**Kick-off: five-axis desktop teaching robot arm**

We want a desktop robot arm with five axes and a parallel gripper for technical schools. We make teaching equipment in small runs and sell it through dealers, who also repair it. Plan on 200 a year. Dealers have hand tools and stock few different spares. The list price is to be about 2,400 euros, so the factory cost must stay under 900 euros, with little money up front.

**Work**
- Payload 0.45 kg, anywhere within a reach of 580 mm from the centre of the base.
- Pick a part off the bench 400 mm from that centre with the gripper upright.
- Swing through at least 160 degrees about the base.
- Grip objects up to 70 mm wide.
- Turn any joint through 90 degrees in 5 seconds or less.
- Know its pose at switch-on, without a homing run.

**Place**
- Indoors, dry, on a school bench that may be drilled. Lessons last an hour or two, with pupils of 14 and over under supervision.
- The fixed base, with its controls, fits a 350 mm square.
- One teacher carries it: 9 kg at most.
- It runs from a separate 12 V, 138 W supply and takes commands over a serial lead.

**Teaching and safety**
- Pupils must be able to see how the joints that lift the load are driven.
- A stop button outside the arm's sweep cuts every drive. Releasing it must not start anything.
- With the power cut, no joint may let its load drop faster than 10 degrees a second.

Processes and suppliers are open. I want to see the load on each joint before we settle on a drive, and a plain list of whatever falls short.

**Design reasoning**

**What the payload asks of each joint**

The payload weighs 4.4 N. I choose 269 mm from shoulder to elbow, 163 mm to the wrist and 126 mm to the middle of the pads. Stretched level, the payload is 558 mm from the shoulder and asks 4.4 × 0.558 = 2.5 N m there. The arm's own weight brings the total to about 8 N m, an estimate to be tested. The elbow needs about 2.6 N m and the wrist about 0.8. The base turns about a vertical axis and only has to accelerate the arm. Roll has a centrally held payload on its own axis and hardly feels it.

**A shoulder set forward**

A shoulder directly over the base axis is the simplest layout. With the shoulder 342 mm up, though, an upright gripper would then touch the bench only about 360 mm out. Setting the shoulder 142 mm forward brings that to about 500 mm, so 400 is reached with the arm still bent. The price is more overturning. At full reach with payload the arm would tip, so the bottom flange takes three M5 bench screws.

**Small motors, strong joints**

A large hobby servo gives 0.8 N m continuously, far too little for the shoulder. A flat 12 V gearmotor gives 2.5 N m at 15 rpm, still too little directly on the joint. At 90% efficiency the shoulder needs a reduction of at least 8 / (2.5 × 0.9) = 3.6. The 5 second limit allows at most 5. Sprockets of 10 and 45 teeth give 4.5: 10.1 N m rated, 11.7 N m at the current limit, and 20 degrees a second.

Chain also lets the motor stand away from its joint. The elbow motor weighs 0.45 kg and sits 87 mm from the shoulder instead of 269, which saves 0.8 N m. The elbow could manage with less reduction, but the same motor and sprockets keep the dealer's stock small. Slots let each chain motor slide 1 mm in to join the chain and 4 mm out as it wears.

An extension spring from turret to upper arm pulls up to 43 N and relieves the shoulder by an estimated 1.6 N m. The drive is sized without it.

**Keeping the chain off the gearbox**

At the current limit the motor gives 2.88 N m. On the small sprocket's 10.27 mm pitch radius that is a pull of 281 N, acting 19.3 mm from the gearcase. The gearbox may carry 133 N overhung. I therefore make the small sprocket in one piece with a 12 mm journal and support it in a 6801 ball bearing, 27.5 mm out. The bearing takes 281 × 19.3 / 27.5 = 197 N and the gearbox 84 N.

The bearing sits in a bridge of 3 mm bent steel under the motor's own four screws, so it slides with the motor. The split of load depends on play in the gearbox's sleeves, which must be measured. The sprocket is C45, turned, with milled teeth.

**Plates without moulds**

Each link is a pair of 6 mm ABS plates on turned aluminium spacers, with the chain in view between their open edges. The forearm runs inside the upper arm and the upper arm inside the turret, with 1.25 mm between plates.

Moulded links lose on cost: a 10,000 euro tool spread over one year's 200 arms adds 50 euros to each. Aluminium plates of the same thickness would add about 0.73 kg to the upper arm, or 1 N m at the shoulder. ABS sheet is cut on a router without tooling. The process asks for flat parts, rounded inside corners and shallow seats.

ABS creeps under concentrated load. Each end of the 8 mm steel shafts at shoulder and elbow therefore stands in an aluminium cup, 20 mm across and let 3.5 mm into the plate. The arm turns on dry plastic bushes.

**The base: swing and pose**

A central post with two bearings would fill the middle, where the cables must rise. A 200 mm four-point ball ring resists tilting and leaves the centre open. The third gearmotor hangs on a deck under the top flange and drives a 56-tooth wheel with a 14-tooth steel pinion: 4:1, or 22.5 degrees a second.

Four turned posts carry the load between the flanges. The drum wall is 1.5 mm aluminium, laser-cut and rolled, and merely stands in grooves, so its seam needs no weld.

Encoders on the motors would need homing. Each large joint instead turns a potentiometer through 56:40 gears. The base's 180 degrees become 252, within the potentiometer's 300. All three joints share the wheel and the acetal sensor gear.

**Wrist and gripper**

Pitch and roll use two identical large servos, which sense their own angle but do not report it. Pitch is the tight one: 0.56 N m from the payload and about 0.2 from the gripper, against 0.8 rated.

For the gripper, a screw and slide would hold without power but needs guides. Parallel links, 56 mm between centres, need only holes. A standard servo moves them through two pushrods. Its 0.33 N m counts for least when its 13 mm arm stands square to the rods: 330 / (2 × 13 × 56 / 31.6), or about 7 N a pad. Holding 4.4 N between two rubber pads with friction of 0.5 takes 4.4 N a pad.

The links are 3 mm acetal on steel sleeves, so their screws can be drawn tight. The two rear drive links are aluminium, as they take the pushrods' force.

**Power, leads and the stop**

The three servos draw 12 A at 6 V when stalled, or about 85 W through converters of 85% efficiency. The gearmotors, limited to 1.03 A each, add 37 W. Together that is 122 W of the 138.

The stop button drops a relay that feeds all six drives. A second relay then shorts the shoulder and elbow motors, which brakes them. Worm gears would hold the arm still, but these flat gearmotors are spur-geared.

Were the controller alone to pull the relays in again, a fault in it could start the arm as the stop button is released. A start button at the back of the drum therefore sits in series with the controller's signal to both coils, bridged by a contact of the first relay.

The harness rises through the turntable's hollow hub and follows the far plates under clips. Servo leads plug in at the forearm, so a servo can be changed without opening the drum.

**Building and mending**

The forearm is built first, with wrist and gripper. It slides on to the upper arm's shaft, the near plate closes it in, and the chain is joined. The turret follows in the same way, then the turntable. The base is a separate unit. With its plugs drawn in the drum and four M4 nuts undone, the arm lifts off. Holes in the far plates let a hex key reach the chain motors' screws.

**Check against the brief**

- Payload 0.45 kg: within the ratings by calculation at the shoulder, 8 of 10.1 N m, the elbow, 2.6 of 10.1, and the pads, 4.4 of 7 N. Not shown at the wrist, whose 0.76 of 0.8 N m rests on an estimated gripper weight: the drive that replaces its servo needs more torque.
- Reach 580 mm: met, 700 mm with the arm level and 586 mm on the bench itself. An upper arm of 220 mm would reach the bench only to about 520 mm, hence the 269. At its lowest, 33 degrees below level, its elbow is 368 mm out and 195 mm up, and with 297 mm from there to the tips and 289 to the middle of the pads, the latter gets to 368 + √(297² − 195²) × 289 / 297 = 586 mm. The longer arm costs the shoulder about 1 N m, which makes an estimated 8 N m of its 10.1.
- Upright pick at 400 mm: met, about 500 mm.
- Swing 160 degrees: met, 180.
- Opening 70 mm: met, 79 mm.
- 90 degrees in 5 s: 4.5 s at the slowest joints at rated speed; to be tested loaded.
- Pose at switch-on: met at base, shoulder and elbow. Missed at wrist and gripper, whose servos do not report their angle. Pitch, roll and gripper each need a potentiometer that the controller reads; its place has to be worked out together with the worm drives and the closing spring.
- Base in a 350 mm square: met, 314 mm; buttons and supply plug stay inside that square.
- Mass 9 kg: estimated at 6.6 to 7.6 kg, to be weighed.
- 12 V, 138 W: met on paper, 122 W for the drives and at most 6 for the controller. The serial lead has its socket in the drum.
- Lessons of an hour or two: not shown. The converters alone can lose 13 W in the closed drum, so the temperature there has to be worked out.
- Drives in view: met at shoulder and elbow, missed at the wrist, whose gears are shut inside the servo. Pitch needs a motor with worm and wheel under a clear cover in place of its servo, good for more than 0.8 N m at the shoulder's 20 degrees a second.
- Stop button: met for its place behind the sweep and for cutting every drive. Its release should start nothing, as the first relay's contact has opened by then and both coils wait for the start button; that is to be tested.
- Sinking under 10 degrees a second: to be tested at shoulder and elbow, estimated at 5. Missed at wrist and gripper, whose servos go slack: the gripper droops and may let its part fall. The pitch worm must be self-locking, roll needs one too, and the gripper a closing spring that keeps over 4.4 N on each pad; the added weight is to be worked out. None of the changes asked for here is in the model yet; wrist, gripper, base pinion, screwed ABS joints and guards hold up its release.
- Hand tools and few spares: met, if the small sprocket is stocked with its bearing pressed on. The gearmotors are all alike, and so are the two wrist servos, as the worm drives that replace them must be.
- Cost 900 euros: not costed; parts and assembly must be priced for 200 a year before release. Routed sheet, shared drives and the absence of moulds serve it.

One weak spot I accept: the arm needs its bench screws at full reach, and the bench may be drilled. Three I do not accept. The base pinion has no outer bearing, so a stall puts 292 N on a gearbox meant for 133; it needs a bearing and bridge like the small sprockets', and a lower deck to make room for them, as only 3 mm are free between pinion and top flange. The ABS under screw heads will creep, so screws need checking; how much clamping force remains, and where wider washers must go, is still to be calculated. The chains, sensor gears and stop tracks are open and can pinch fingers. They need clear polycarbonate guards, whose shape has to be worked out so that they clear the swinging links, the spring and the sliding motors.

design.py (build123d, millimetres) builds the pieces and their assembly, and ends with product, the parts list, where each made piece names the folder of its shop programs. Its other words: bodies: what moves as one, the first standing still; joins: how the copies of a body hold; joints: a tree, each at 0 in the pose drawn; loops: pins that close a linkage; couples: gears, screws, belts and cables; springs: their two ends; cables: drawn only; order: each copy with the way it comes from, and how far; show: about six seconds of the product at work; stands: false if it is held, hung or bolted down; mounted: what a wall, door or bench holds; carries: the load of its use; yearly: how many are made in a year; spec: the ratings, loads, sizes and flows of such a product; drives: what moves each axis; tools: tool points with their payload. Part 1 of 3:

FILE: design.py
"""Five-axis bench-top teaching arm with a parallel gripper: routed side plates on turned spacers."""
import math
from collections import defaultdict

from build123d import *


# ---------------------------------------------------------------- axes, as posed
SHOULDER = (142, 342)  # ahead of the base axis, above the bench
UPPER_L, FORE_L = 269, 163
TURRET_LEAN, UPPER_ANGLE, FORE_ANGLE, WRIST_ANGLE = 44, 63, 21, 19  # above level
BASE_RANGE, SHOULDER_RANGE, ELBOW_RANGE = (-90, 90), (-96, 27), (-62, 87)
PITCH_RANGE, ROLL_RANGE, GRIP_RANGE = (0, 180), (-90, 90), (-5, 122)  # the palm rolls clear of the forearm; below grip 0 the pads are squeezed

# ---------------------------------------------------------------- threads
PITCH = {3: 0.5, 4: 0.7, 5: 0.8}
CLEAR = {3: 3.4, 4: 4.5, 5: 5.3}
SUNK_HEAD = {3: 6.72, 4: 8.96, 5: 11.2}  # ISO 10642
LEAD_IN = 0.4

# ---------------------------------------------------------------- drum
BOTTOM_D, BOTTOM_T = 314, 6  # it is screwed flat on the bench
TOP_D, TOP_T = 292, 8
DRUM_D, DRUM_T, DRUM_CLEAR = 282, 1.5, 138
DRUM_GROOVE = (139.2, 141.8, 2)  # inner radius, outer radius, depth
SEAM_ANGLE, SEAM_GAP = 45, 0.6
KEY_R, KEY_ANGLE = 140, 205  # a small screw in the top flange
KEY_NOTCH = (3.4, 2.5)  # its tip keeps the wall from turning
POST_D, POST_R, POST_ANGLE = 12, 133, -19  # a post's end is as large as its screw's head, and clears the wall
BENCH_R, BENCH_ANGLE, BENCH_HOLE = 150, -116, 5.5  # M5 bench screws, whose driver passes the top flange
FLOOR_Z = BOTTOM_T
CEILING_Z = FLOOR_Z + DRUM_CLEAR
TOP_Z = CEILING_Z + TOP_T
TOP_OPENING = 92  # passes the joint wheel
INLET_AT, SWITCH_AT, PORT_AT, STOP_AT = (128, 42), (120, 85), (110, 42), (140, 80)  # angle and height, behind the arm's sweep
INLET_HOLE, SWITCH_HOLE, PORT_HOLE, STOP_HOLE = 18.2, (19.2, 13), 12.2, 22.3
START_AT, START_HOLE = (180, 80), 12.2  # at the back, well apart from the stop button

# ---------------------------------------------------------------- turntable
RING_OD, RING_SPLIT, RING_ID, RING_H, RING_STEP = 200, 172, 142, 8, 1  # ball turntable ring
RING_OUTER_R, RING_INNER_R, RING_INNER_ANGLE = 93, 78.5, 22
RING_PLAY, RING_RECESS, RING_CHAMFER = 0.1, 1, 0.3  # the top flange's recess centres the outer ring
RING_Z = TOP_Z - RING_RECESS
DISC_D, DISC_T = 258, 6
DISC_SPIGOT = (RING_ID - RING_PLAY, 130, 2)  # outside, inside, height: it centres the turntable in the inner ring
DISC_Z = RING_Z + RING_H + RING_STEP
TABLE_Z = DISC_Z + DISC_T
FOOT_GROOVE, FOOT_GROOVE_W = 1.5, 6.5  # the turret plates stand in grooves
BASE_STOP_R, BASE_STOP_ANGLE = 114, 15
DECK_T, DECK_POST_L, DECK_EDGE, DECK_OPENING = 3, 23, 7, 20
DECK_POSTS = [(x, y) for x in (-45, 45) for y in (-48, 48)]
DECK_POST_D, DECK_POST_SEAT = 10, 10.1
POST_SPIGOT, POST_SPIGOT_L, POST_HOLE = 5.96, 2.5, 6  # posts enter reamed holes of the deck and the sensor plates
DECK_Z = CEILING_Z - DECK_POST_L - DECK_T

# ---------------------------------------------------------------- side plates; w runs across the arm, toward the motors' side
PLATE_T, PLATE_GAP, SEAT = 6, 1.25, 1
FORE_W = 32  # from the middle to the inner face
UPPER_W = FORE_W + PLATE_T + PLATE_GAP
TURRET_W = UPPER_W + PLATE_T + PLATE_GAP
SPACER_D, SEAT_D, SPACER_THREAD = 8, 8.1, 10
INSIDE_R, OUTSIDE_R = 3, 1.5
TURRET_BACK, TURRET_TOE, TURRET_TOP, TURRET_R = -87, 98, 396, 60
TURRET_OUTLINE = [(TURRET_BACK, TABLE_Z - FOOT_GROOVE), (TURRET_TOE, TABLE_Z - FOOT_GROOVE), (TURRET_TOE, 176), (77, 199), (170, 293),
                  (130, TURRET_TOP), (70, TURRET_TOP), (TURRET_BACK, 249)]
TURRET_SPACERS = [(-80, 246), (4, 327), (72, 390), (136, 271)]
TURRET_SLOTS = (74, 107, 122)  # from the shoulder, along the turret's centre line; the last passes the motor's wires
SLOT_L, SLOT_W = 13, 5.4
FOOT_SCREWS, FOOT_THREAD = (-75, -25, 30, 85), 13
ROOT_R, ELBOW_R, WRIST_R = 61, 53.5, 30
UPPER_HALF = (57, 47)  # half the depth at shoulder and elbow
UPPER_SPACERS = [(u, side * v) for u, v in ((59.5, 49), (203, 44)) for side in (1, -1)]
SIGHT_HOLE, SIGHT_D, UPPER_SLOT = (191, 0), 25, 159
FAR_HOLES, FAR_HOLE_D = [(u, side * 31) for u in (68.5, 127) for side in (1, -1)], 14  # for a key to the elbow motor
KEY_HOLE_D = 8  # the same for the shoulder motor
FORE_HALF = (42.5, 25)
FORE_SPACERS = [(47, 32.5), (70, -28), (113, 24.5), (113, -24.5)]
LEAD_SLOT, LEAD_SLOT_L = (98, -14), 10  # passes a servo's plug
MARK_D = 2.5  # small setting holes
TURRET_MARKS, UPPER_MARKS, FORE_MARKS = [(82, 342)], [(305, 27), (227, -38)], [(-43, 23), (-30, 39)]

# ---------------------------------------------------------------- pivots and stops
SHAFT_D, SHAFT_THREAD = 7.96, 13
CUP_D, CUP_SEAT, CUP_T, CUP_DEPTH = 19.94, 20, 3.5, 2.5  # each end of a shaft stands in a metal cup, which spreads its load over the plate
BUSH_BORE, BUSH_SEAT, BUSH_FLANGE, BUSH_T, BUSH_OVERSIZE = 8, 10, 15, 1, 0.06  # dry plastic bush, ISO 3547; its flange is the thrust face
SHORT_BUSH, LONG_BUSH = 7, 10  # the long one pilots a sprocket's hub
STOP_L, SHOULDER_STOP_R, ELBOW_STOP_R, OVERRUN = 7, 58, 50, 1  # the pins stop a joint a little beyond its range
STOP_FOOT, STOP_SEAT = (14, 1.5), 14.1

# ---------------------------------------------------------------- gearmotors and chains
CASE_X, CASE_W, CASE_H, CASE_R, CASE_LID = (-22, 48), 73, 22, 5, 7
CASE_PINS = [(13, 16), (28, 7), (30, -7), (25, -21)]
CASE_LUG, CASE_TAB, CASE_NOTCH = (45, 31, 4.5), (32, 14), -4  # lugs at the front corners: x, y, radius; tab on the side: x, z; notch in the front edge: y
CAN_AT, CAN_D, CAN_L, CAN_COLLAR = (10, -27), 34, 43, (38, 4)
MOTOR_SHAFT_D, MOTOR_SHAFT_L, MOTOR_FLAT = 7.94, 25.4, 3.2
MOTOR_PILOT, MOTOR_BORE, MOTOR_SEAT = 13.96, 14, 14.2  # the case's pilot, its hole in the deck, its slot in a side plate
MOTOR_SCREWS = [(x, y) for x in (-16, 42) for y in (-30.5, 30.5)]
MOTOR_SLACK, MOTOR_TAKE_UP = 1, 4  # a chain's motor slides so far in to join it, and so far out as it wears
CHAIN_PITCH, ROLLER_D, CHAIN_H = 6.35, 3.3, 6  # ISO 04C-1
SMALL_TEETH, LARGE_TEETH, SHOULDER_LINKS = 10, 45, 84
ELBOW_LINKS = 86
SPROCKET_T, SPROCKET_SEAT, SPROCKET_TIP = 2.5, 1.8, 1.4
HUB_D, HUB_T, SPIGOT_D, SPIGOT_L, HUB_BOLTS, HUB_BORE = 52, 4.8, 26, 3, 20, 20
SPIGOT_PLAY, HUB_PILOT = 0.06, 10.2
CHAIN_DEPTH = 2 * PLATE_T + PLATE_GAP + HUB_T + SPROCKET_T / 2  # inward from the gearmotor's face

# ---------------------------------------------------------------- small sprockets and their outer bearings
SMALL_T, SMALL_BLANK_D, SMALL_RELIEF = 2.8, 23.6, (1.5, 0.4)  # teeth for ISO 04C-1 chain: width, blank, height and depth of each side's relief
NECK_D, NECK_Z = 12.6, 4.6  # room for the chain's plates, to both sides of the teeth
SMALL_HUB_D, SMALL_HUB_L, SMALL_BORE = 16, 7, 7.97  # reamed close to the gearmotor's 5/16 inch shaft, so that the journal runs true
SMALL_SCREW_Z = NECK_Z + SMALL_HUB_L / 2
BEARING_BORE, BEARING_D, BEARING_W = 12, 21, 5  # ball bearing 6801, with shields
JOURNAL_D, COLLAR_D, JOURNAL_Z = 12.01, 14, 5.7  # the inner ring is pressed on up to the collar; the outer ring is free to slide in the bridge
BRIDGE_T, BRIDGE_BEND, BRIDGE_CLEAR, BRIDGE_LEG, BRIDGE_PAD = 3, 3, 38, 20, 31  # sheet, inside radius, room between the legs, their width, pad round the seat
BRIDGE_H = CHAIN_DEPTH + JOURNAL_Z + (BEARING_W + BRIDGE_T) / 2 - PLATE_T
BRIDGE_FOOT_Y, BRIDGE_FOOT_W, BRIDGE_FOOT_END = BRIDGE_CLEAR / 2 + BRIDGE_T + BRIDGE_BEND, 11, 6.5  # a foot's inner edge, width, and length past its screws

# ---------------------------------------------------------------- spur gears and sensors
MODULE, BACKLASH = 1.5, 0.1
WHEEL_TEETH, WHEEL_FACE, WHEEL_BOSS = 56, 6, 4.7
SENSOR_TEETH, SENSOR_HUB_D, SENSOR_HUB_L, SENSOR_SCREW_Z = 40, 18, 7, 4
PINION_TEETH, PINION_SHIFT, PINION_FACE, PINION_HUB_D, PINION_HUB_L, PINION_BORE = 14, 0.2, 9, 17, 8, 8
SENSOR_C = MODULE * (WHEEL_TEETH + SENSOR_TEETH) / 2
PINION_C = MODULE * ((WHEEL_TEETH + PINION_TEETH) / 2 + PINION_SHIFT)
POT_SHAFT, POT_FLAT, POT_HOLE, POT_TAB, POT_TAB_HOLE, POT_GEAR_Z = 6, 1.5, 7.1, 7.8, 3, 8  # 16 mm potentiometer, M7 bush
SENSOR_POSTS, SENSOR_POST_THREAD = [(37, -11), (37, 11)], 11
WHEEL_DEPTH = HUB_T + SPROCKET_T + WHEEL_BOSS + WHEEL_FACE  # inward from the driven plate
SENSOR_DEPTH = WHEEL_DEPTH + POT_GEAR_Z + SENSOR_HUB_L
TABLE_HUB_L = DISC_Z - (DECK_Z + POT_GEAR_Z + SENSOR_HUB_L + WHEEL_FACE + WHEEL_BOSS)

# ---------------------------------------------------------------- balance spring
SPRING_D, SPRING_WIRE, SPRING_W = 12, 1.4, -16
SPRING_COILS, SPRING_FREE = 86, 141  # wound with 7 N of tension: 0.38 N/mm, 43 N and 46% of the wire's strength in the eyes at most
SPRING_FOOT, SPRING_HEAD = (-32, 269), (-10.5, 52.5)  # on the turret, on the upper arm
SPRING_POST_D, SPRING_POST_W, ANCHOR_HEADS = 12, -21.6, (-2, -14.9)
SPRING_POST_FOOT = (15, 3)  # diameter and height
ANCHOR_RECESS = (10, 2.5)  # near the arm's rim the post's screw has a flat seat, as a sunk head would wedge it open

# ---------------------------------------------------------------- servos: the ears' underside is z = 0, the output's axis is z
GIANT = dict(length=66, width=30, corner=2.5, ears=83, ear_t=4, pitch=(75, 17.8), hole=5.5, up=15, down=41, axis=16.5, collar=18, collar_h=2,
             spline=8, teeth=15, top=23, screw=4, head=4.4, floor=[(-46.5, 12), (-46.5, -12), (13.5, 12), (13.5, -12), (-27, -12), (-9, 12)])
STANDARD = dict(length=40.4, width=20, corner=2, ears=54.5, ear_t=2.5, pitch=(49.5, 10), hole=4.4, up=10, down=16.7, axis=10.1, collar=13, collar_h=1.6,
                spline=5.9, teeth=25, top=15.4, screw=3, head=3.2, floor=[(x, y) for x in (-27.8, 7.6) for y in (-7.5, 7.5)])
WINDOW_PLAY, WINDOW_R, LEAD_Z, GROMMET_L = 0.5, 2.8, 4, 1.5
FLOOR_SCREW, FLOOR_HEAD_H = (2, 0.4, 12), 1.5  # thread, pitch and length over the head
HORN_D, HORN_T, HORN_WEB, HORN_PILOT, HORN_SEAT, HORN_BOLTS = 42, 5, 1.2, 12, 12.2, 15
HORN_Z = GIANT["top"] + HORN_WEB

# ---------------------------------------------------------------- wrist
CHEEK_R, CHEEK_EAR, CHEEK_EAR_R = 24, 42.5, 6
NUT_PLATE_W, NUT_PLATE_T = 8.4, 4  # behind the pitch servo's ears
PITCH_SERVO_W = FORE_W + PLATE_T + GIANT["ear_t"]
CHEEK_W = PITCH_SERVO_W - HORN_Z - PLATE_T  # inner face of the near cheek
BAR_L, BAR_T, BAR_U, BAR_THREAD = 32.6, 12, (33.3, 47.3), 7.5
BAR_V = -3.5
ROLL_AT = (GIANT["axis"] - GIANT["length"] / 2, BAR_V - BAR_T / 2, CHEEK_W - BAR_L / 2)
PIN_COLLAR_D, PIN_SEAT, PIN_JOURNAL, PIN_PLAY = 12, 12.1, 7.2, 0.6  # the servo alone locates the wrist sideways
PIN_COLLAR_L = FORE_W + SEAT + CHEEK_W - BAR_L - PLATE_T - BUSH_T - PIN_PLAY

# ---------------------------------------------------------------- gripper: x across the jaws, y up the roll axis from the pitch axis
FLANGE_T, FLANGE_SCREWS, FLANGE_THREAD = 3, (-15, 15), 10.5
PALM_T, PALM_HALF, PALM_WING, PALM_STEM, PALM_NECK, PALM_END = 12, 49, -51, 15, -57, -92.6
STEM_RELIEF, SERVO_SINK = 1.5, 4.5  # the stem is cut back from the links, behind and in front; the servo's ears lie on the front cut
PALM_CHANNEL = STANDARD["width"] + 2 * WINDOW_PLAY
PALM_TOP = ROLL_AT[1] - HORN_Z - FLANGE_T
LINK_L, LINK_W, LINK_T, LINK_PLAY, LINK_HOLE = 56, 9, 3, 0.2, 3.2
PIVOT_HOLE, SLEEVE_D, SLEEVE_FLANGE, WASHER_T = 5, 4.97, (7, 1), 0.5  # links and pushrods turn in reamed holes on sleeves, which the screws clamp
LINK_TOP, LINK_SPREAD, LINK_PITCH, LINK_INSET = -45, 31, 12.5, 18.5
LINK_DROP = math.sqrt(LINK_L**2 - LINK_INSET**2)
LINK_SPARE = 19  # a spare hole, from the top pivot
JAW_PIVOTS = [(LINK_SPREAD - LINK_INSET + k * LINK_PITCH, LINK_TOP - LINK_DROP) for k in (0, 1)]
JAW_R, JAW_TIP, JAW_FLAT, JAW_BELLY, JAW_THROAT = 4.5, -134, -114, (22.5, -118), (6.5, -107)
PAD_T, PAD_Y = 3, -126
PAD_L, PAD_TOE = 14, 0.5  # the pads meet at their tips, and come parallel as the load takes up the pivots' play
GRIP_SERVO_Y, CRANK_R, CRANK_ANGLE, CRANK_W, CRANK_T = -74.8, 13, 128, 7, 3
TIE_D = 8
LINK_DRIVE = LINK_L * (LINK_TOP - GRIP_SERVO_Y) / LINK_DROP  # the pushrod's hole lies level with the servo's axis, so both rods are alike
PAD_TIP = (0, PAD_Y - PAD_L / 2)
GRIP_SERVO_Z = PALM_T / 2 - SERVO_SINK + STANDARD["ear_t"]
CRANK_Z = GRIP_SERVO_Z - STANDARD["top"] - CRANK_T
TIE_L = PALM_T + 2 * LINK_PLAY
DRIVE_POST_L = -CRANK_Z - TIE_L / 2 - LINK_T
PIVOT_SLEEVE_L, ROD_SLEEVE_L = TIE_L + 2 * LINK_T + LINK_PLAY, LINK_T + 2 * LINK_PLAY

# ---------------------------------------------------------------- controller and harness
BOARD_SIZE, BOARD_R, BOARD_T, BOARD_AT, BOARD_RISE = (160, 120), 3, 1.6, (10, 0), 10
BOARD_HOLES = [(x, y) for x in (-75, 0, 75) for y in (-55, 55)]
SERIES = {"XH": dict(pitch=2.5, ends=4.9, width=5.75, height=7, mated=9.8, row=0.525, hole=1, grams=0.15),  # JST
          "VH": dict(pitch=3.96, ends=5.84, width=9.7, height=11, mated=16.5, row=0.35, hole=1.7, grams=0.6)}
SOCKETS = {"supply": ("VH", 4, -60, 51), "stop": ("VH", 2, -28, 51), "switch": ("VH", 2, -13, 51), "start": ("XH", 2, -42, 53),
           "pitch servo": ("VH", 3, -12, -51), "roll servo": ("VH", 3, 19, -51), "grip servo": ("VH", 3, 50, -51),
           "base motor": ("XH", 2, -66, -53), "shoulder motor": ("XH", 2, -50, -53), "elbow motor": ("XH", 2, -32, -53),
           "base sensor": ("XH", 3, 14, 53), "shoulder sensor": ("XH", 3, 28, 53), "elbow sensor": ("XH", 3, 42, 53), "serial": ("XH", 4, 59, 53)}
SERVO_SOCKET, SERVO_PLUG, PLUG_DEPTH = (18, 4, 10.4), (14, 2.7, 7.9), 8  # three-way servo connector of 2.54 pitch, standing on edge
STRAP_AT, STRAP_PITCH = (37, -15), 16  # a strap holds the three sockets on the far forearm plate
WIRE_D, SENSOR_CABLE_D, LOOM_D, SHEATH_D, SUPPLY_CORD_D, STRAND_D = 1.6, 3, 6, 5, 5, 1.4
SERVO_TWIST, MOTOR_TWIST = 18, 36
NUT_PANEL = 2  # the panel on which a bought unit's nut is drawn
CLIP_T, CLIP_REACH, CLIP_LEGS, CLIP_WASHER_T = 1.4, 8, 3, 1
SERVICE_LOOP = 60  # each lead runs so far out and back, so that it can be plugged with the drum open
TURRET_CLIP, UPPER_CLIP, FORE_CLIP = ((88, 225), 135, 10), ((85, -13), -90, 10), ((73, 2), -45, 5)  # screw, way to the cable, bundle
WRIST_CLIP = ((-30, -1), -90, 5)


def polar(r, angle, about=(0, 0)):
    return about[0] + r * math.cos(math.radians(angle)), about[1] + r * math.sin(math.radians(angle))


def ring(r, count, start=0):
    return [polar(r, start + 360 * k / count) for k in range(count)]


def heading(a, b):
    return math.degrees(math.atan2(b[1] - a[1], b[0] - a[0]))


def pitch_radius(teeth):
    return CHAIN_PITCH / 2 / math.sin(math.pi / teeth)


def chain_centres(links):
    """The distance between the sprockets at which a chain of so many links is taut."""
    c = links * CHAIN_PITCH / 2
    for _ in range(12):
        a = math.asin((pitch_radius(SMALL_TEETH) - pitch_radius(LARGE_TEETH)) / c)
        c = (links - SMALL_TEETH * (0.5 + a / math.pi) - LARGE_TEETH * (0.5 - a / math.pi)) * CHAIN_PITCH / 2 / math.cos(a)
    return c


def chain_pins(links):
    """The chain's pins, clockwise from the top of the small sprocket at the origin; the large sprocket lies along +x."""
    c, r1, r2 = chain_centres(links), pitch_radius(SMALL_TEETH), pitch_radius(LARGE_TEETH)
    a = math.degrees(math.asin((r1 - r2) / c))
    run, wrap = c * math.cos(math.radians(a)) / CHAIN_PITCH, LARGE_TEETH * (0.5 - a / 180)
    pins = []
    for s in range(links):
        if s < run:
            pins.append(polar(s * CHAIN_PITCH, -a, polar(r1, 90 - a)))
        elif s < run + wrap:
            pins.append(polar(r2, 90 - a - (s - run) * 360 / LARGE_TEETH, (c, 0)))
        elif s < 2 * run + wrap:
            pins.append(polar((s - run - wrap) * CHAIN_PITCH, 180 + a, polar(r2, a - 90, (c, 0))))
        else:
            pins.append(polar(r1, a - 90 - (s - 2 * run - wrap) * 360 / SMALL_TEETH))
    return pins


def sprocket_turns(links):
    """How far the small and the large sprocket are turned, so that their seats lie under the rollers."""
    pins, c = chain_pins(links), chain_centres(links)
    step = 360 / LARGE_TEETH
    return heading((0, 0), pins[-2]), (heading((c, 0), max(pins)) + step / 2) % step - step / 2


def ear_holes(servo):
    middle = servo["axis"] - servo["length"] / 2
    return [(middle + i * servo["pitch"][0] / 2, k * servo["pitch"][1] / 2) for i in (-1, 1) for k in (-1, 1)]


SHOULDER_MOTOR = polar(-chain_centres(SHOULDER_LINKS), TURRET_LEAN, SHOULDER)
ELBOW_MOTOR = (UPPER_L - chain_centres(ELBOW_LINKS), 0)
SLOT_SHIFT = (MOTOR_SLACK - MOTOR_TAKE_UP) / 2
SHOULDER_SLOTS, ELBOW_SLOTS = polar(SLOT_SHIFT, TURRET_LEAN, SHOULDER_MOTOR), polar(SLOT_SHIFT, 0, ELBOW_MOTOR)
SHOULDER_SENSOR = polar(-SENSOR_C, TURRET_LEAN, SHOULDER)
ELBOW_SENSOR = (UPPER_L - SENSOR_C, 0)
SHOULDER_STOP = polar(-SHOULDER_STOP_R, TURRET_LEAN, SHOULDER)
ELBOW_STOP = (UPPER_L - ELBOW_STOP_R, 0)
SHOULDER_HUB_TURN = TURRET_LEAN - UPPER_ANGLE + sprocket_turns(SHOULDER_LINKS)[1]
ELBOW_HUB_TURN = UPPER_ANGLE - FORE_ANGLE + sprocket_turns(ELBOW_LINKS)[1]
STOP_HALF_ANGLE = math.degrees(2 * math.asin(SPACER_D / 2 / BASE_STOP_R))
BASE_STOPS = [polar(BASE_STOP_R, BASE_STOP_ANGLE + end + math.copysign(STOP_HALF_ANGLE + OVERRUN, end)) for end in BASE_RANGE]
RING_INNER_HOLES = [polar(RING_INNER_R, a + side * RING_INNER_ANGLE) for a in (0, 180) for side in (1, -1)]
FOOT_HOLES = [(x, side * (TURRET_W + PLATE_T / 2)) for x in FOOT_SCREWS for side in (1, -1)]
DECK_MOTOR_SCREWS = [(-PINION_C - x, y) for x, y in MOTOR_SCREWS]
CHEEK_SCREWS = [(side * CHEEK_EAR, BAR_V) for side in (1, -1)]
BAR_HOLES = [(GIANT["pitch"][0] / 2, side * GIANT["pitch"][1] / 2) for side in (1, -1)]
PALM_PIVOTS = [(side * (LINK_SPREAD + k * LINK_PITCH), LINK_TOP) for side in (1, -1) for k in (0, 1)]
FORE_EARS = [(FORE_L + x, y) for x, y in ear_holes(GIANT)]
STRAP_SCREWS = [polar(side * STRAP_PITCH / 2, 90, STRAP_AT) for side in (-1, 1)]
NUT_PLATE_HOLES = [(0, y) for _, y in BAR_HOLES]
PALM_EARS = [(y, GRIP_SERVO_Y - x) for x, y in ear_holes(STANDARD)]
DRIVE_PIN = (LINK_SPREAD + LINK_PITCH - LINK_INSET * LINK_DRIVE / LINK_L, GRIP_SERVO_Y)
CRANK_PINS = [polar(side * CRANK_R, CRANK_ANGLE, (0, GRIP_SERVO_Y)) for side in (1, -1)]
ROD_L = math.dist(DRIVE_PIN, CRANK_PINS[0])
SPRING_ENDS = SPRING_FOOT, polar(math.hypot(*SPRING_HEAD), UPPER_ANGLE + heading((0, 0), SPRING_HEAD), SHOULDER)
SPRING_HOOK = (5 + SPRING_WIRE) / 2  # the middle of the wire behind an M5 bolt
SPRING_L = math.dist(*SPRING_ENDS) + 2 * SPRING_HOOK
BASE = (Align.CENTER, Align.CENTER, Align.MIN)
HANG = (Align.CENTER, Align.CENTER, Align.MAX)
FLIP = Rot(180, 0, 0)


# ================================================================ features
def turned(points, angle, about):
    return [polar(math.hypot(*p), angle + heading((0, 0), p), about) for p in points]


def holes(points, d):
    with Locations(*points):
        Cylinder(d / 2, 400, mode=Mode.SUBTRACT)


def seats(points, d, z, depth=SEAT):
    """Flat-bottomed recesses in the face at z."""
    with Locations(*[(x, y, z) for x, y in points]):
        Cylinder(d / 2, 2 * depth, mode=Mode.SUBTRACT)


def countersunk(points, m, z, up=True, threaded=False):
    holes(points, m if threaded else CLEAR[m])
    with Locations(*[Pos(x, y, z) if up else Pos(x, y, z) * FLIP for x, y in points]):
        Cone(0, SUNK_HEAD[m] / 2, SUNK_HEAD[m] / 2, align=HANG, mode=Mode.SUBTRACT)


def reamed(points, d, z):
    """Holes with a lead-in on the face at z."""
    holes(points, d)
    with Locations(*[Pos(x, y, z) if z else Pos(x, y) * FLIP for x, y in points]):
        Cone(d / 2 - 1, d / 2 + LEAD_IN, 1 + LEAD_IN, align=HANG, mode=Mode.SUBTRACT)


def bush_seat(z):
    reamed([(0, 0)], BUSH_SEAT, z)


def tapped(mouths, m, depth):
    """Blind threads; each mouth's z points out of its hole."""
    with Locations(*mouths):
        Cylinder(m / 2, depth, align=HANG, mode=Mode.SUBTRACT)
        Cylinder((m - PITCH[m]) / 2, depth + 3 * PITCH[m], align=HANG, mode=Mode.SUBTRACT)


def set_screw_hole(m, z, reach):
    with Locations(Pos(0, 0, z) * Rot(-90, 0, 0)):
        Cylinder(m / 2, reach, align=BASE, mode=Mode.SUBTRACT)


def eased(sketch, inside=INSIDE_R, outside=OUTSIDE_R):
    """The outline with the cutter's radius in its inside corners, and its outside corners rounded."""
    face = sketch.face()
    for radius, hollow in ((inside, True), (outside, False)):
        corners = []
        for corner in face.vertices():
            at = Vector(corner)
            ways = [e.tangent_at(end) * (1 - 2 * end) for e in face.edges() for end in (0, 1) if (e.position_at(end) - at).length < 1e-4]
            if (between := ways[0] + ways[1]).length > 0.03 and face.is_inside(at + between.normalized() * 0.1) != hollow:
                corners.append(corner)
        face = face.fillet_2d(radius, corners) if corners and radius else face
    return face


def gear_outline(teeth, shift=0.0):
    """Involute teeth of 20 degrees, the first on +x."""
    r, alpha = MODULE * teeth / 2, math.radians(20)
    base, tip, root = r * math.cos(alpha), r + MODULE * (1 + shift), r - MODULE * (1.25 - shift)
    involute = lambda radius: math.tan(a := math.acos(min(base / radius, 1))) - a
    half = lambda radius: math.degrees((MODULE * (math.pi / 2 + 2 * shift * math.tan(alpha)) - BACKLASH) / (2 * r) + involute(r) - involute(radius))
    start = max(base, root)
    with BuildSketch() as outline:
        with BuildLine():
            for k in range(teeth):
                a, step = 360 * k / teeth, 360 / teeth
                for side in (-1, 1):
                    ThreePointArc(*[polar(radius, a + side * half(radius)) for radius in (start, (start + tip) / 2, tip)])
                    if base > root:
                        Line(polar(root, a + side * half(base)), polar(base, a + side * half(base)))
                ThreePointArc(polar(tip, a - half(tip)), polar(tip, a), polar(tip, a + half(tip)))
                ThreePointArc(polar(root, a + half(start)), polar(root, a + step / 2), polar(root, a + step - half(start)))
        make_face()
    return outline.sketch


def sprocket_outline(teeth):
    """Roller seats, the first on +x; each flank is struck from the next seat."""
    rollers = ring(pitch_radius(teeth), teeth)
    tip = pitch_radius(teeth) * math.cos(math.pi / teeth) + SPROCKET_TIP
    flank, step = CHAIN_PITCH - SPROCKET_SEAT, 360 / teeth
    edge = heading(rollers[0], rollers[1])
    rise = math.degrees(math.asin(SPROCKET_TIP / flank))
    root = [polar(SPROCKET_SEAT, a, rollers[0]) for a in (-edge, 180, edge)]
    up = [polar(flank, edge + 180 + rise * f, rollers[1]) for f in (0, 0.5, 1)]
    down = [polar(flank, edge - rise * f, rollers[0]) for f in (1, 0.5, 0)]
    with BuildSketch() as outline:
        with BuildLine():
            for k in range(teeth):
                for arc in (root, up, [up[-1], polar(tip + 0.25, step / 2), down[0]], down):
                    ThreePointArc(*turned(arc, k * step, (0, 0)))
        make_face()
    return outline.sketch


def window(servo, at, angle=0):
    with BuildSketch() as cut:
        with Locations(Pos(*at) * Rot(0, 0, angle) * Pos(servo["axis"] - servo["length"] / 2, 0)):
            RectangleRounded(servo["length"] + WINDOW_PLAY, servo["width"] + WINDOW_PLAY, WINDOW_R)
    return cut.sketch


def slots(points, angle, length=SLOT_L):
    with BuildSketch() as cut:
        with Locations(*points):
            SlotOverall(length, SLOT_W, rotation=angle)
    return cut.sketch


def stop_track(r, start, end):
    """The room in a plate's rim in which the stop pin runs."""
    with BuildSketch() as track:
        SlotArc(CenterArc((0, 0), r, start - OVERRUN, end - start + 2 * OVERRUN, mode=Mode.PRIVATE), SPACER_D + 1)
    return track.sketch


def footed_post(length, d, foot, m):
    """A round post along z on a wider foot, tapped right through."""
    with BuildPart() as post:
        Cylinder(d / 2, length, align=BASE)
        Cylinder(foot[0] / 2, foot[1], align=BASE)
        chamfer(post.edges().group_by(Axis.Z)[0] + post.edges().group_by(Axis.Z)[-1], LEAD_IN)
        holes([(0, 0)], m)
    return post.part


def spacer(length, m, depth=0, d=SPACER_D):
    """A round bar along z, tapped at both ends, or with a hole of m right through."""
    with BuildPart() as bar:
        Cylinder(d / 2, length, align=BASE)
        chamfer(bar.edges().filter_by(GeomType.CIRCLE), LEAD_IN)
        if depth:
            tapped([Pos(0, 0, length), FLIP], m, depth)
        else:
            holes([(0, 0)], m)
    return bar.part


def spigot_post(length, d, depth=0):
    """A round post along z with a spigot below z = 0, tapped M4 at both ends or right through."""
    with BuildPart() as post:
        Cylinder(d / 2, length, align=BASE)
        Cylinder(POST_SPIGOT / 2, POST_SPIGOT_L, align=HANG)
        chamfer(post.edges().group_by(Axis.Z)[0] + post.edges().group_by(Axis.Z)[-1], LEAD_IN)
        if depth:
            tapped([Pos(0, 0, length), Pos(0, 0, -POST_SPIGOT_L) * FLIP], 4, depth)
        else:
            holes([(0, 0)], 4)
    return post.part


def on_drum(angle, z):
    """A place on the drum's outside: z points outward, x up."""
    return Plane((*polar(DRUM_D / 2, angle), z), x_dir=(0, 0, 1), z_dir=(*polar(1, angle), 0)).location


def drum_groove(z):
    with BuildSketch(Plane.XY.offset(z)) as groove:
        Circle(DRUM_GROOVE[1])
        Circle(DRUM_GROOVE[0], mode=Mode.SUBTRACT)
    return groove.sketch


# ================================================================ base
def make_bottom_flange():
    with BuildPart() as flange:
        Cylinder(BOTTOM_D / 2, BOTTOM_T, align=BASE)
        extrude(drum_groove(BOTTOM_T), -DRUM_GROOVE[2], mode=Mode.SUBTRACT)
        countersunk(ring(POST_R, 4, POST_ANGLE), 5, 0, up=False)
        countersunk([(x + BOARD_AT[0], y + BOARD_AT[1]) for x, y in BOARD_HOLES], 3, 0, up=False)
        holes(ring(BENCH_R, 3, BENCH_ANGLE), BENCH_HOLE)
    return flange.part


def make_top_flange():
    with BuildPart() as flange:
        Cylinder(TOP_D / 2, TOP_T, align=BASE)
        extrude(drum_groove(0), DRUM_GROOVE[2], mode=Mode.SUBTRACT)
        holes([(0, 0)], TOP_OPENING)
        seats([(0, 0)], RING_OD + RING_PLAY, TOP_T, RING_RECESS)
        seats(BASE_STOPS, STOP_SEAT, TOP_T, STOP_FOOT[1])
        seats(DECK_POSTS, DECK_POST_SEAT, 0)
        countersunk(ring(POST_R, 4, POST_ANGLE), 5, TOP_T)
        countersunk(DECK_POSTS, 4, TOP_T - RING_RECESS)
        countersunk([polar(KEY_R, KEY_ANGLE)], 3, TOP_T, threaded=True)
        holes(ring(RING_OUTER_R, 4, 45) + BASE_STOPS, CLEAR[4])
    return flange.part


def make_drum_wall():
    low = FLOOR_Z - DRUM_GROOVE[2]
    with BuildPart() as wall:
        with BuildSketch():
            Circle(DRUM_D / 2)
            Circle(DRUM_D / 2 - DRUM_T, mode=Mode.SUBTRACT)
            with Locations(polar(DRUM_D / 2, SEAM_ANGLE)):
                Rectangle(10, SEAM_GAP, rotation=SEAM_ANGLE, mode=Mode.SUBTRACT)
        extrude(amount=DRUM_CLEAR + 2 * DRUM_GROOVE[2])
        for (angle, z), d in ((INLET_AT, INLET_HOLE), (PORT_AT, PORT_HOLE), (STOP_AT, STOP_HOLE), (START_AT, START_HOLE)):
            with Locations(on_drum(angle, z - low)):
                Cylinder(d / 2, 10, mode=Mode.SUBTRACT)
        with Locations(on_drum(SWITCH_AT[0], SWITCH_AT[1] - low)):
            Box(*SWITCH_HOLE, 10, mode=Mode.SUBTRACT)
        with Locations(on_drum(KEY_ANGLE, DRUM_CLEAR + 2 * DRUM_GROOVE[2])):
            Box(2 * KEY_NOTCH[1], KEY_NOTCH[0], 10, mode=Mode.SUBTRACT)
    return wall.part


def make_base_post():
    return spacer(DRUM_CLEAR, 5, SHAFT_THREAD, POST_D)


def make_deck_post():
    return spigot_post(DECK_POST_L + SEAT, DECK_POST_D)


def make_stop_pin():
    return footed_post(STOP_L, SPACER_D, STOP_FOOT, 4)


def make_motor_deck():
    with BuildPart() as deck:
        with BuildSketch():
            with BuildLine():
                corners = DECK_POSTS + [p for p in DECK_MOTOR_SCREWS if p[0] < -PINION_C] + [(SENSOR_C + DECK_EDGE, y) for y in (-DECK_EDGE, DECK_EDGE)]
                Polyline(*sorted(corners, key=lambda p: heading((0, 0), p)), close=True)
            make_face()
            offset(amount=DECK_EDGE)
        extrude(amount=DECK_T)
        holes([(0, 0)], DECK_OPENING)
        reamed([(-PINION_C, 0)], MOTOR_BORE, 0)
        reamed(DECK_POSTS, POST_HOLE, DECK_T)
        holes(DECK_MOTOR_SCREWS, CLEAR[4])
        holes([(SENSOR_C, 0)], POT_HOLE)
        holes([(SENSOR_C - POT_TAB, 0)], POT_TAB_HOLE)
    return deck.part


def make_turntable():
    with BuildPart() as disc:
        Cylinder(DISC_D / 2, DISC_T, align=BASE)
        with BuildSketch(Plane.XY.offset(DISC_T)):
            with Locations(*[((TURRET_BACK + TURRET_TOE) / 2, side * (TURRET_W + PLATE_T / 2)) for side in (1, -1)]):
                RectangleRounded(TURRET_TOE - TURRET_BACK + 2 * WINDOW_R, FOOT_GROOVE_W, WINDOW_R)
        extrude(amount=-FOOT_GROOVE, mode=Mode.SUBTRACT)
        with BuildSketch():
            Circle(DISC_SPIGOT[0] / 2)
            Circle(DISC_SPIGOT[1] / 2, mode=Mode.SUBTRACT)
        extrude(amount=-DISC_SPIGOT[2])
        seats([polar(BASE_STOP_R, BASE_STOP_ANGLE)], STOP_SEAT, 0, STOP_FOOT[1])
        holes([(0, 0)], SPIGOT_D)
        countersunk(ring(HUB_BOLTS, 4) + [polar(BASE_STOP_R, BASE_STOP_ANGLE)], 4, DISC_T)
        countersunk(FOOT_HOLES, 3, 0, up=False)
        holes(RING_INNER_HOLES, CLEAR[4])
    return disc.part


def make_turntable_hub():
    with BuildPart() as hub:
        Cylinder(HUB_D / 2, TABLE_HUB_L, align=BASE)
        with Locations((0, 0, -SPIGOT_L)):
            Cylinder((SPIGOT_D - SPIGOT_PLAY) / 2, TABLE_HUB_L + 2 * SPIGOT_L, align=BASE)
        holes([(0, 0)], HUB_BORE)
        rims = hub.edges().filter_by(GeomType.CIRCLE)
        chamfer(rims.group_by(Axis.Z)[0] + rims.group_by(Axis.Z)[-1] + rims.group_by(SortBy.RADIUS)[-1], LEAD_IN)
        holes(ring(HUB_BOLTS, 4), CLEAR[4])
    return hub.part


def make_base_pinion():
    with BuildPart() as pinion:
        Cylinder(PINION_HUB_D / 2, PINION_HUB_L, align=BASE)
        extrude(Pos(0, 0, PINION_HUB_L) * gear_outline(PINION_TEETH, PINION_SHIFT), PINION_FACE, dir=(0, 0, 1))
        holes([(0, 0)], PINION_BORE)
        chamfer(pinion.edges().group_by(Axis.Z)[0], LEAD_IN)
        set_screw_hole(4, PINION_HUB_L / 2, PINION_HUB_D)
    return pinion.part


def header_pins(name):
    series, pins, x, y = SOCKETS[name]
    return [(x + SERIES[series]["pitch"] * (k - (pins - 1) / 2), y + SERIES[series]["row"]) for k in range(pins)]


def make_controller_board():
    with BuildPart() as board:
        with BuildSketch():
            RectangleRounded(*BOARD_SIZE, BOARD_R)
        extrude(amount=BOARD_T)
        holes(BOARD_HOLES, 3.2)
        for name, (series, *_) in SOCKETS.items():
            pins = header_pins(name)
            holes(pins, SERIES[series]["hole"])
            if series == "VH":
                holes([(pins[0][0] - 1.5, pins[0][1] + 3.4)], 1.45)  # the header's peg
    return board.part


# ================================================================ pieces that the three large joints share
def make_joint_wheel():
    with BuildPart() as wheel:
        Cylinder(HUB_D / 2, WHEEL_BOSS, align=BASE)
        extrude(Pos(0, 0, WHEEL_BOSS) * gear_outline(WHEEL_TEETH), WHEEL_FACE, dir=(0, 0, 1))
        holes([(0, 0)], SPIGOT_D)
        chamfer(wheel.edges().group_by(Axis.Z)[0], LEAD_IN)
        holes(ring(HUB_BOLTS, 4), 4)
    return wheel.part


def make_sensor_gear():
    with BuildPart() as gear:
        Cylinder(SENSOR_HUB_D / 2, SENSOR_HUB_L, align=BASE)
        extrude(Pos(0, 0, SENSOR_HUB_L) * gear_outline(SENSOR_TEETH), WHEEL_FACE, dir=(0, 0, 1))
        holes([(0, 0)], POT_SHAFT)
        chamfer(gear.edges().group_by(Axis.Z)[0], LEAD_IN)
        set_screw_hole(3, SENSOR_SCREW_Z, SENSOR_HUB_D)
    return gear.part


def make_sensor_plate():
    with BuildPart() as plate:
        with BuildSketch():
            Polygon((-DECK_EDGE, DECK_EDGE / 2), (-DECK_EDGE, -DECK_EDGE / 2), *SENSOR_POSTS, align=None)
            offset(amount=DECK_EDGE)
        extrude(amount=DECK_T)
        holes([(0, 0)], POT_HOLE)
        holes([(-POT_TAB, 0)], POT_TAB_HOLE)
        reamed(SENSOR_POSTS, POST_HOLE, 0)
    return plate.part


def make_shoulder_sensor_post():
    return spigot_post(TURRET_W + UPPER_W - SENSOR_DEPTH + SEAT, SPACER_D, SENSOR_POST_THREAD)


def make_elbow_sensor_post():
    return spigot_post(UPPER_W + FORE_W - SENSOR_DEPTH + SEAT, SPACER_D, SENSOR_POST_THREAD)


def make_sprocket_hub():
    with BuildPart() as hub:
        Cylinder(HUB_D / 2, HUB_T, align=BASE)
        Cylinder((SPIGOT_D - SPIGOT_PLAY) / 2, HUB_T + SPROCKET_T + SPIGOT_L, align=BASE)
        holes([(0, 0)], HUB_PILOT)
        rims = hub.edges().filter_by(GeomType.CIRCLE)
        chamfer(rims.group_by(Axis.Z)[0] + rims.group_by(Axis.Z)[-1], LEAD_IN)
        holes(ring(HUB_BOLTS, 4), CLEAR[4])
    return hub.part


def make_large_sprocket():
    with BuildPart() as sprocket:
        extrude(sprocket_outline(LARGE_TEETH), SPROCKET_T, dir=(0, 0, 1))
        holes([(0, 0)], SPIGOT_D)
        holes(ring(HUB_BOLTS, 4), CLEAR[4])
    return sprocket.part


def make_small_sprocket():
    """Its teeth are centred on z = 0; its hub stands toward the motor, and its journal away from it."""
    outline, rim, side = sprocket_outline(SMALL_TEETH), SMALL_BLANK_D / 2, SMALL_T / 2
    with BuildPart() as sprocket:
        with BuildSketch(Plane.XZ):
            Polygon((0, 0), (rim, 0), (rim, side - SMALL_RELIEF[1]), (rim - SMALL_RELIEF[0], side), (0, side), align=None)
            mirror(about=Plane.XZ)
        revolve(axis=Axis.Z)
        extrude(outline, SMALL_T, dir=(0, 0, 1), both=True, mode=Mode.INTERSECT)
        Cylinder(NECK_D / 2, 2 * NECK_Z)
        with Locations((0, 0, NECK_Z)):
            Cylinder(SMALL_HUB_D / 2, SMALL_HUB_L, align=BASE)
        with Locations((0, 0, -NECK_Z)):
            Cylinder(COLLAR_D / 2, JOURNAL_Z - NECK_Z, align=HANG)
        with Locations((0, 0, -JOURNAL_Z)):
            Cylinder(JOURNAL_D / 2, BEARING_W + LEAD_IN, align=HANG)
        chamfer(sprocket.edges().group_by(Axis.Z)[0] + sprocket.edges().group_by(Axis.Z)[-1], LEAD_IN)
        reamed([(0, 0)], SMALL_BORE, NECK_Z + SMALL_HUB_L)
        set_screw_hole(4, SMALL_SCREW_Z, SMALL_HUB_D)
    return sprocket.part


def bridge_feet(inner):
    """Both feet, with their inner edges at y = inner and -inner, and a relief at each end of the bend."""
    rear, front = MOTOR_SCREWS[0][0] - BRIDGE_FOOT_END, MOTOR_SCREWS[-1][0] + BRIDGE_FOOT_END
    with BuildSketch() as feet:
        with Locations(((rear + front) / 2, inner + BRIDGE_FOOT_W / 2)):
            RectangleRounded(front - rear, BRIDGE_FOOT_W, OUTSIDE_R)
        with Locations(*[(side * (BRIDGE_LEG + BRIDGE_T) / 2, inner) for side in (1, -1)]):
            Circle(BRIDGE_T / 2, mode=Mode.SUBTRACT)
        mirror(about=Plane.XZ)
    return feet.sketch


def make_bearing_bridge():
    """It straddles a small sprocket and carries its journal; the feet lie on z = 0 under the gearmotor's screws, and slide with it."""
    inside, outside, feet = BRIDGE_CLEAR / 2, BRIDGE_CLEAR / 2 + BRIDGE_T, bridge_feet(BRIDGE_FOOT_Y)
    with BuildPart() as bridge:
        with BuildSketch(Plane.YZ) as section:
            Polygon((0, BRIDGE_H), (0, BRIDGE_H - BRIDGE_T), (inside, BRIDGE_H - BRIDGE_T), (inside, 0), (BRIDGE_FOOT_Y + BRIDGE_FOOT_W, 0),
                    (BRIDGE_FOOT_Y + BRIDGE_FOOT_W, BRIDGE_T), (outside, BRIDGE_T), (outside, BRIDGE_H), align=None)
            for radius, corners in ((BRIDGE_BEND, [(inside, BRIDGE_H - BRIDGE_T), (outside, BRIDGE_T)]), (BRIDGE_BEND + BRIDGE_T, [(inside, 0), (outside, BRIDGE_H)])):
                fillet([section.vertices().sort_by_distance((*corner, 0))[0] for corner in corners], radius)
            mirror(about=Plane.YZ)
        extrude(amount=BRIDGE_LEG / 2, both=True)
        extrude(feet, BRIDGE_T, dir=(0, 0, 1))
        with BuildSketch(Plane.XY.offset(BRIDGE_H)):
            Circle(BRIDGE_PAD / 2)
        extrude(amount=-BRIDGE_T)
        holes([(0, 0)], BEARING_D)
        with Locations(Pos(0, 0, BRIDGE_H - BRIDGE_T) * FLIP):  # lead-in for the outer ring
            Cone(BEARING_D / 2 - 1, BEARING_D / 2 + LEAD_IN, 1 + LEAD_IN, align=HANG, mode=Mode.SUBTRACT)
        holes(MOTOR_SCREWS, CLEAR[4])
    return bridge.part


def make_shoulder_shaft():
    return spacer(2 * (TURRET_W + CUP_DEPTH), 5, SHAFT_THREAD, SHAFT_D)


def make_elbow_shaft():
    return spacer(2 * (UPPER_W + CUP_DEPTH), 5, SHAFT_THREAD, SHAFT_D)


def make_shaft_cup():
    """Its rim, at z = 0, lies flush with the plate, and takes the thrust of the bush's flange."""
    with BuildPart() as cup:
        Cylinder(CUP_D / 2, CUP_T, align=HANG)
        seats([(0, 0)], BUSH_BORE, 0, CUP_DEPTH)
        rims = cup.edges().filter_by(GeomType.CIRCLE).group_by(Axis.Z)
        chamfer(rims[0] + rims[-1], LEAD_IN)
        holes([(0, 0)], CLEAR[5])
    return cup.part

# ================================================================ turret, upper arm and forearm; a near plate's inner face is z = 0, a far plate's z = PLATE_T
def frame_holes(spacers, m, pivot, inner):
    """Seats and screw holes for spacers and posts, and for the cup of the next joint's shaft."""
    holes(spacers, CLEAR[m])
    seats(spacers, SEAT_D, inner)
    if pivot:
        holes([pivot], CLEAR[5])
        seats([pivot], CUP_SEAT, inner, CUP_T)


def motor_slots(at, angle):
    """Slots along the chain, for the gearmotor's pilot and screws."""
    with BuildSketch() as cut:
        for points, width in (([at], MOTOR_SEAT), (turned(MOTOR_SCREWS, angle, at), SLOT_W)):
            with Locations(*points):
                SlotCenterToCenter(MOTOR_SLACK + MOTOR_TAKE_UP, width, rotation=angle)
    return cut.sketch


def turret_blank(inner):
    with BuildSketch() as outline:
        Polygon(*TURRET_OUTLINE, align=None)
        with Locations(SHOULDER):
            Circle(TURRET_R)
    with BuildPart() as plate:
        extrude(eased(outline.sketch), PLATE_T, dir=(0, 0, 1))
        frame_holes(TURRET_SPACERS, 4, SHOULDER, inner)
        tapped([Pos(x, TABLE_Z - FOOT_GROOVE, PLATE_T / 2) * Rot(90, 0, 0) for x in FOOT_SCREWS], 3, FOOT_THREAD)
    return plate.part


def make_near_turret_plate():
    blank = turret_blank(0)
    with BuildPart() as plate:
        add(blank)
        extrude(motor_slots(SHOULDER_SLOTS, TURRET_LEAN), PLATE_T, mode=Mode.SUBTRACT)
        holes([SHOULDER_STOP], CLEAR[4])
        seats([SHOULDER_STOP], STOP_SEAT, 0, STOP_FOOT[1])
        holes(TURRET_MARKS, MARK_D)
        extrude(slots([polar(-u, TURRET_LEAN, SHOULDER) for u in TURRET_SLOTS], TURRET_LEAN + 90), PLATE_T, mode=Mode.SUBTRACT)
    return plate.part


def make_far_turret_plate():
    blank = turret_blank(PLATE_T)
    with BuildPart() as plate:
        add(blank)
        countersunk([SPRING_FOOT], 5, 0, up=False)
        frame_holes(turned(SENSOR_POSTS, TURRET_LEAN + 180, SHOULDER_SENSOR), 4, None, PLATE_T)
        holes(turned(MOTOR_SCREWS, TURRET_LEAN, SHOULDER_SLOTS), KEY_HOLE_D)
        holes([TURRET_CLIP[0]], 3)
    return plate.part


def link_outline(length, halves, radii, track=None):
    with BuildSketch() as outline:
        Polygon((0, halves[0]), (0, -halves[0]), (length, -halves[1]), (length, halves[1]), align=None)
        for u, r in zip((0, length), radii):
            with Locations((u, 0)):
                Circle(r)
        if track:
            add(stop_track(*track), mode=Mode.SUBTRACT)
    return eased(outline.sketch, outside=1)


def make_near_upper_arm_plate():
    pin = 180 + TURRET_LEAN - UPPER_ANGLE
    outline = link_outline(UPPER_L, UPPER_HALF, (ROOT_R, ELBOW_R), (SHOULDER_STOP_R, pin - SHOULDER_RANGE[1], pin - SHOULDER_RANGE[0]))
    with BuildPart() as plate:
        extrude(outline, PLATE_T, dir=(0, 0, 1))
        frame_holes(UPPER_SPACERS, 4, (UPPER_L, 0), 0)
        bush_seat(PLATE_T)
        countersunk(ring(HUB_BOLTS, 4, SHOULDER_HUB_TURN), 4, PLATE_T)
        extrude(motor_slots(ELBOW_SLOTS, 0), PLATE_T, mode=Mode.SUBTRACT)
        holes([ELBOW_STOP], CLEAR[4])
        seats([ELBOW_STOP], STOP_SEAT, 0, STOP_FOOT[1])
        holes([SIGHT_HOLE], SIGHT_D)
        holes(UPPER_MARKS, MARK_D)
        extrude(slots([(UPPER_SLOT, 0)], 90), PLATE_T, mode=Mode.SUBTRACT)
    return plate.part


def make_far_upper_arm_plate():
    outline = link_outline(UPPER_L, UPPER_HALF, (ROOT_R, ELBOW_R))
    with BuildPart() as plate:
        extrude(outline, PLATE_T, dir=(0, 0, 1))
        frame_holes(UPPER_SPACERS + turned(SENSOR_POSTS, 180, ELBOW_SENSOR), 4, (UPPER_L, 0), PLATE_T)
        bush_seat(0)
        holes(FAR_HOLES, FAR_HOLE_D)
        holes([SPRING_HEAD], CLEAR[5])
        seats([SPRING_HEAD], ANCHOR_RECESS[0], 0, ANCHOR_RECESS[1])
        holes([UPPER_CLIP[0]], 3)
    return plate.part


def make_near_forearm_plate():
    pin = 180 + UPPER_ANGLE - FORE_ANGLE
    outline = link_outline(FORE_L, FORE_HALF, (ELBOW_R, WRIST_R), (ELBOW_STOP_R, pin - ELBOW_RANGE[1], pin - ELBOW_RANGE[0]))
    with BuildPart() as plate:
        extrude(outline, PLATE_T, dir=(0, 0, 1))
        frame_holes(FORE_SPACERS, 3, None, 0)
        bush_seat(PLATE_T)
        countersunk(ring(HUB_BOLTS, 4, ELBOW_HUB_TURN), 4, PLATE_T)
        extrude(window(GIANT, (FORE_L, 0)), PLATE_T, mode=Mode.SUBTRACT)
        holes(FORE_EARS, CLEAR[4])
        extrude(slots([LEAD_SLOT], 90, LEAD_SLOT_L), PLATE_T, mode=Mode.SUBTRACT)
    return plate.part


def make_far_forearm_plate():
    outline = link_outline(FORE_L, FORE_HALF, (ELBOW_R, WRIST_R))
    with BuildPart() as plate:
        extrude(outline, PLATE_T, dir=(0, 0, 1))
        frame_holes(FORE_SPACERS, 3, None, PLATE_T)
        bush_seat(0)
        holes([(FORE_L, 0)], CLEAR[5])
        seats([(FORE_L, 0)], PIN_SEAT, PLATE_T)
        holes(FORE_MARKS, MARK_D)
        holes([FORE_CLIP[0], *STRAP_SCREWS], 3)
    return plate.part


def make_turret_spacer():
    return spacer(2 * (TURRET_W + SEAT), 4, SPACER_THREAD)


def make_upper_arm_spacer():
    return spacer(2 * (UPPER_W + SEAT), 4, SPACER_THREAD)


def make_forearm_spacer():
    return spacer(2 * (FORE_W + SEAT), 3, SPACER_THREAD)


def make_turret_spring_post():
    return footed_post(TURRET_W + SPRING_POST_W, SPRING_POST_D, SPRING_POST_FOOT, 5)


def make_arm_spring_post():
    return footed_post(UPPER_W + SPRING_POST_W, SPRING_POST_D, SPRING_POST_FOOT, 5)


def make_balance_spring():
    r = (SPRING_D - SPRING_WIRE) / 2
    with BuildPart() as spring:
        with BuildSketch(Plane.XY.offset(2 * r)):
            Circle(SPRING_D / 2)
            Circle(SPRING_D / 2 - SPRING_WIRE, mode=Mode.SUBTRACT)
        extrude(amount=SPRING_L - 4 * r)
        with Locations(*[Pos(0, 0, z) * Rot(90, 0, 0) for z in (r, SPRING_L - r)]):
            Torus(r, SPRING_WIRE / 2)
        with Locations(*[(0, 0, z) for z in (2 * r + SPRING_WIRE / 2, SPRING_L - 2 * r - SPRING_WIRE / 2)]):  # the end coils cross over to the eyes
            Cylinder(0.45 * SPRING_WIRE, 2 * r, rotation=(0, 90, 0))
        Cylinder(SPRING_D, SPRING_L, align=BASE, mode=Mode.INTERSECT)
    return spring.part


# ================================================================ wrist
def make_servo_nut_plate():
    with BuildPart() as plate:
        with BuildSketch():
            SlotCenterToCenter(GIANT["pitch"][1], NUT_PLATE_W, rotation=90)
        extrude(amount=NUT_PLATE_T)
        holes(NUT_PLATE_HOLES, 4)
    return plate.part


def cheek_outline():
    with BuildSketch() as outline:
        Circle(CHEEK_R)
        with Locations(*CHEEK_SCREWS):
            Circle(CHEEK_EAR_R)
        edge = [polar(CHEEK_EAR_R, a, CHEEK_SCREWS[0]) for a in (-78, 66)]
        edge = [polar(CHEEK_EAR, -168, edge[0]), *edge, polar(CHEEK_EAR, 156, edge[1])]
        Polygon(*edge, align=None)
        Polygon(*[(-x, y) for x, y in reversed(edge)], align=None)
    return eased(outline.sketch, outside=0)


def make_near_cheek():
    outline = cheek_outline()
    with BuildPart() as cheek:
        extrude(outline, PLATE_T, dir=(0, 0, 1))
        holes([(0, 0)], HORN_SEAT)
        countersunk(ring(HORN_BOLTS, 4, 45), 3, 0, up=False)
        holes(CHEEK_SCREWS, CLEAR[3])
        holes([WRIST_CLIP[0]], 3)
    return cheek.part


def make_far_cheek():
    outline = cheek_outline()
    with BuildPart() as cheek:
        extrude(outline, PLATE_T, dir=(0, 0, 1))
        bush_seat(0)
        holes(CHEEK_SCREWS, CLEAR[3])
    return cheek.part


def make_wrist_bar():
    with BuildPart() as bar:
        with BuildSketch():
            with Locations((sum(BAR_U) / 2, 0)):
                RectangleRounded(BAR_U[1] - BAR_U[0], BAR_L, 1)
        extrude(amount=BAR_T)
        holes(BAR_HOLES, 4)
        tapped([Pos(CHEEK_EAR, side * BAR_L / 2, BAR_T / 2) * Rot(-90 * side, 0, 0) for side in (1, -1)], 3, BAR_THREAD)
    return bar.part


def make_wrist_pin():
    with BuildPart() as pin:
        Cylinder(PIN_COLLAR_D / 2, PIN_COLLAR_L, align=BASE)
        Cylinder(SHAFT_D / 2, PIN_COLLAR_L + PIN_JOURNAL, align=BASE)
        chamfer(pin.edges().group_by(Axis.Z)[0] + pin.edges().group_by(Axis.Z)[-1], LEAD_IN)
        holes([(0, 0)], 5)
    return pin.part


def make_socket_strap():
    return strap(STRAP_PITCH, CLEAR[3])


# ================================================================ gripper
def make_tool_flange():
    with BuildPart() as flange:
        Cylinder(HORN_D / 2, FLANGE_T, align=BASE)
        holes([(0, 0)], HORN_SEAT)
        countersunk(ring(HORN_BOLTS, 4, 45), 3, 0, up=False)
        countersunk([(x, 0) for x in FLANGE_SCREWS], 3, FLANGE_T)
    return flange.part


def palm_outline():
    with BuildSketch() as outline:
        half = [(PALM_STEM, PALM_END), (PALM_STEM, PALM_NECK), (PALM_STEM + 9, PALM_WING), (PALM_HALF, PALM_WING), (PALM_HALF, PALM_TOP)]
        Polygon(*half, *[(-x, y) for x, y in reversed(half)], align=None)
    return eased(outline.sketch, outside=4)


def make_palm():
    outline = palm_outline()
    with BuildPart() as palm:
        extrude(outline, PALM_T, dir=(0, 0, 1))
        for z, depth in ((0, STEM_RELIEF), (PALM_T, SERVO_SINK)):
            with Locations((0, PALM_NECK, z)):
                Box(2 * PALM_HALF, PALM_HALF, 2 * depth, align=(Align.CENTER, Align.MAX, Align.CENTER), mode=Mode.SUBTRACT)
        with Locations((0, PALM_NECK, PALM_T)):  # takes the servo's upper ear
            Box(PALM_CHANNEL, 2 * PALM_HALF, 2 * SERVO_SINK, mode=Mode.SUBTRACT)
        extrude(window(STANDARD, (0, GRIP_SERVO_Y), -90), PALM_T, mode=Mode.SUBTRACT)
        holes(PALM_PIVOTS, PIVOT_HOLE)
        holes(PALM_EARS, 3)
        tapped([Pos(x, PALM_TOP, PALM_T / 2) * Rot(-90, 0, 0) for x in FLANGE_SCREWS], 3, FLANGE_THREAD)
    return palm.part
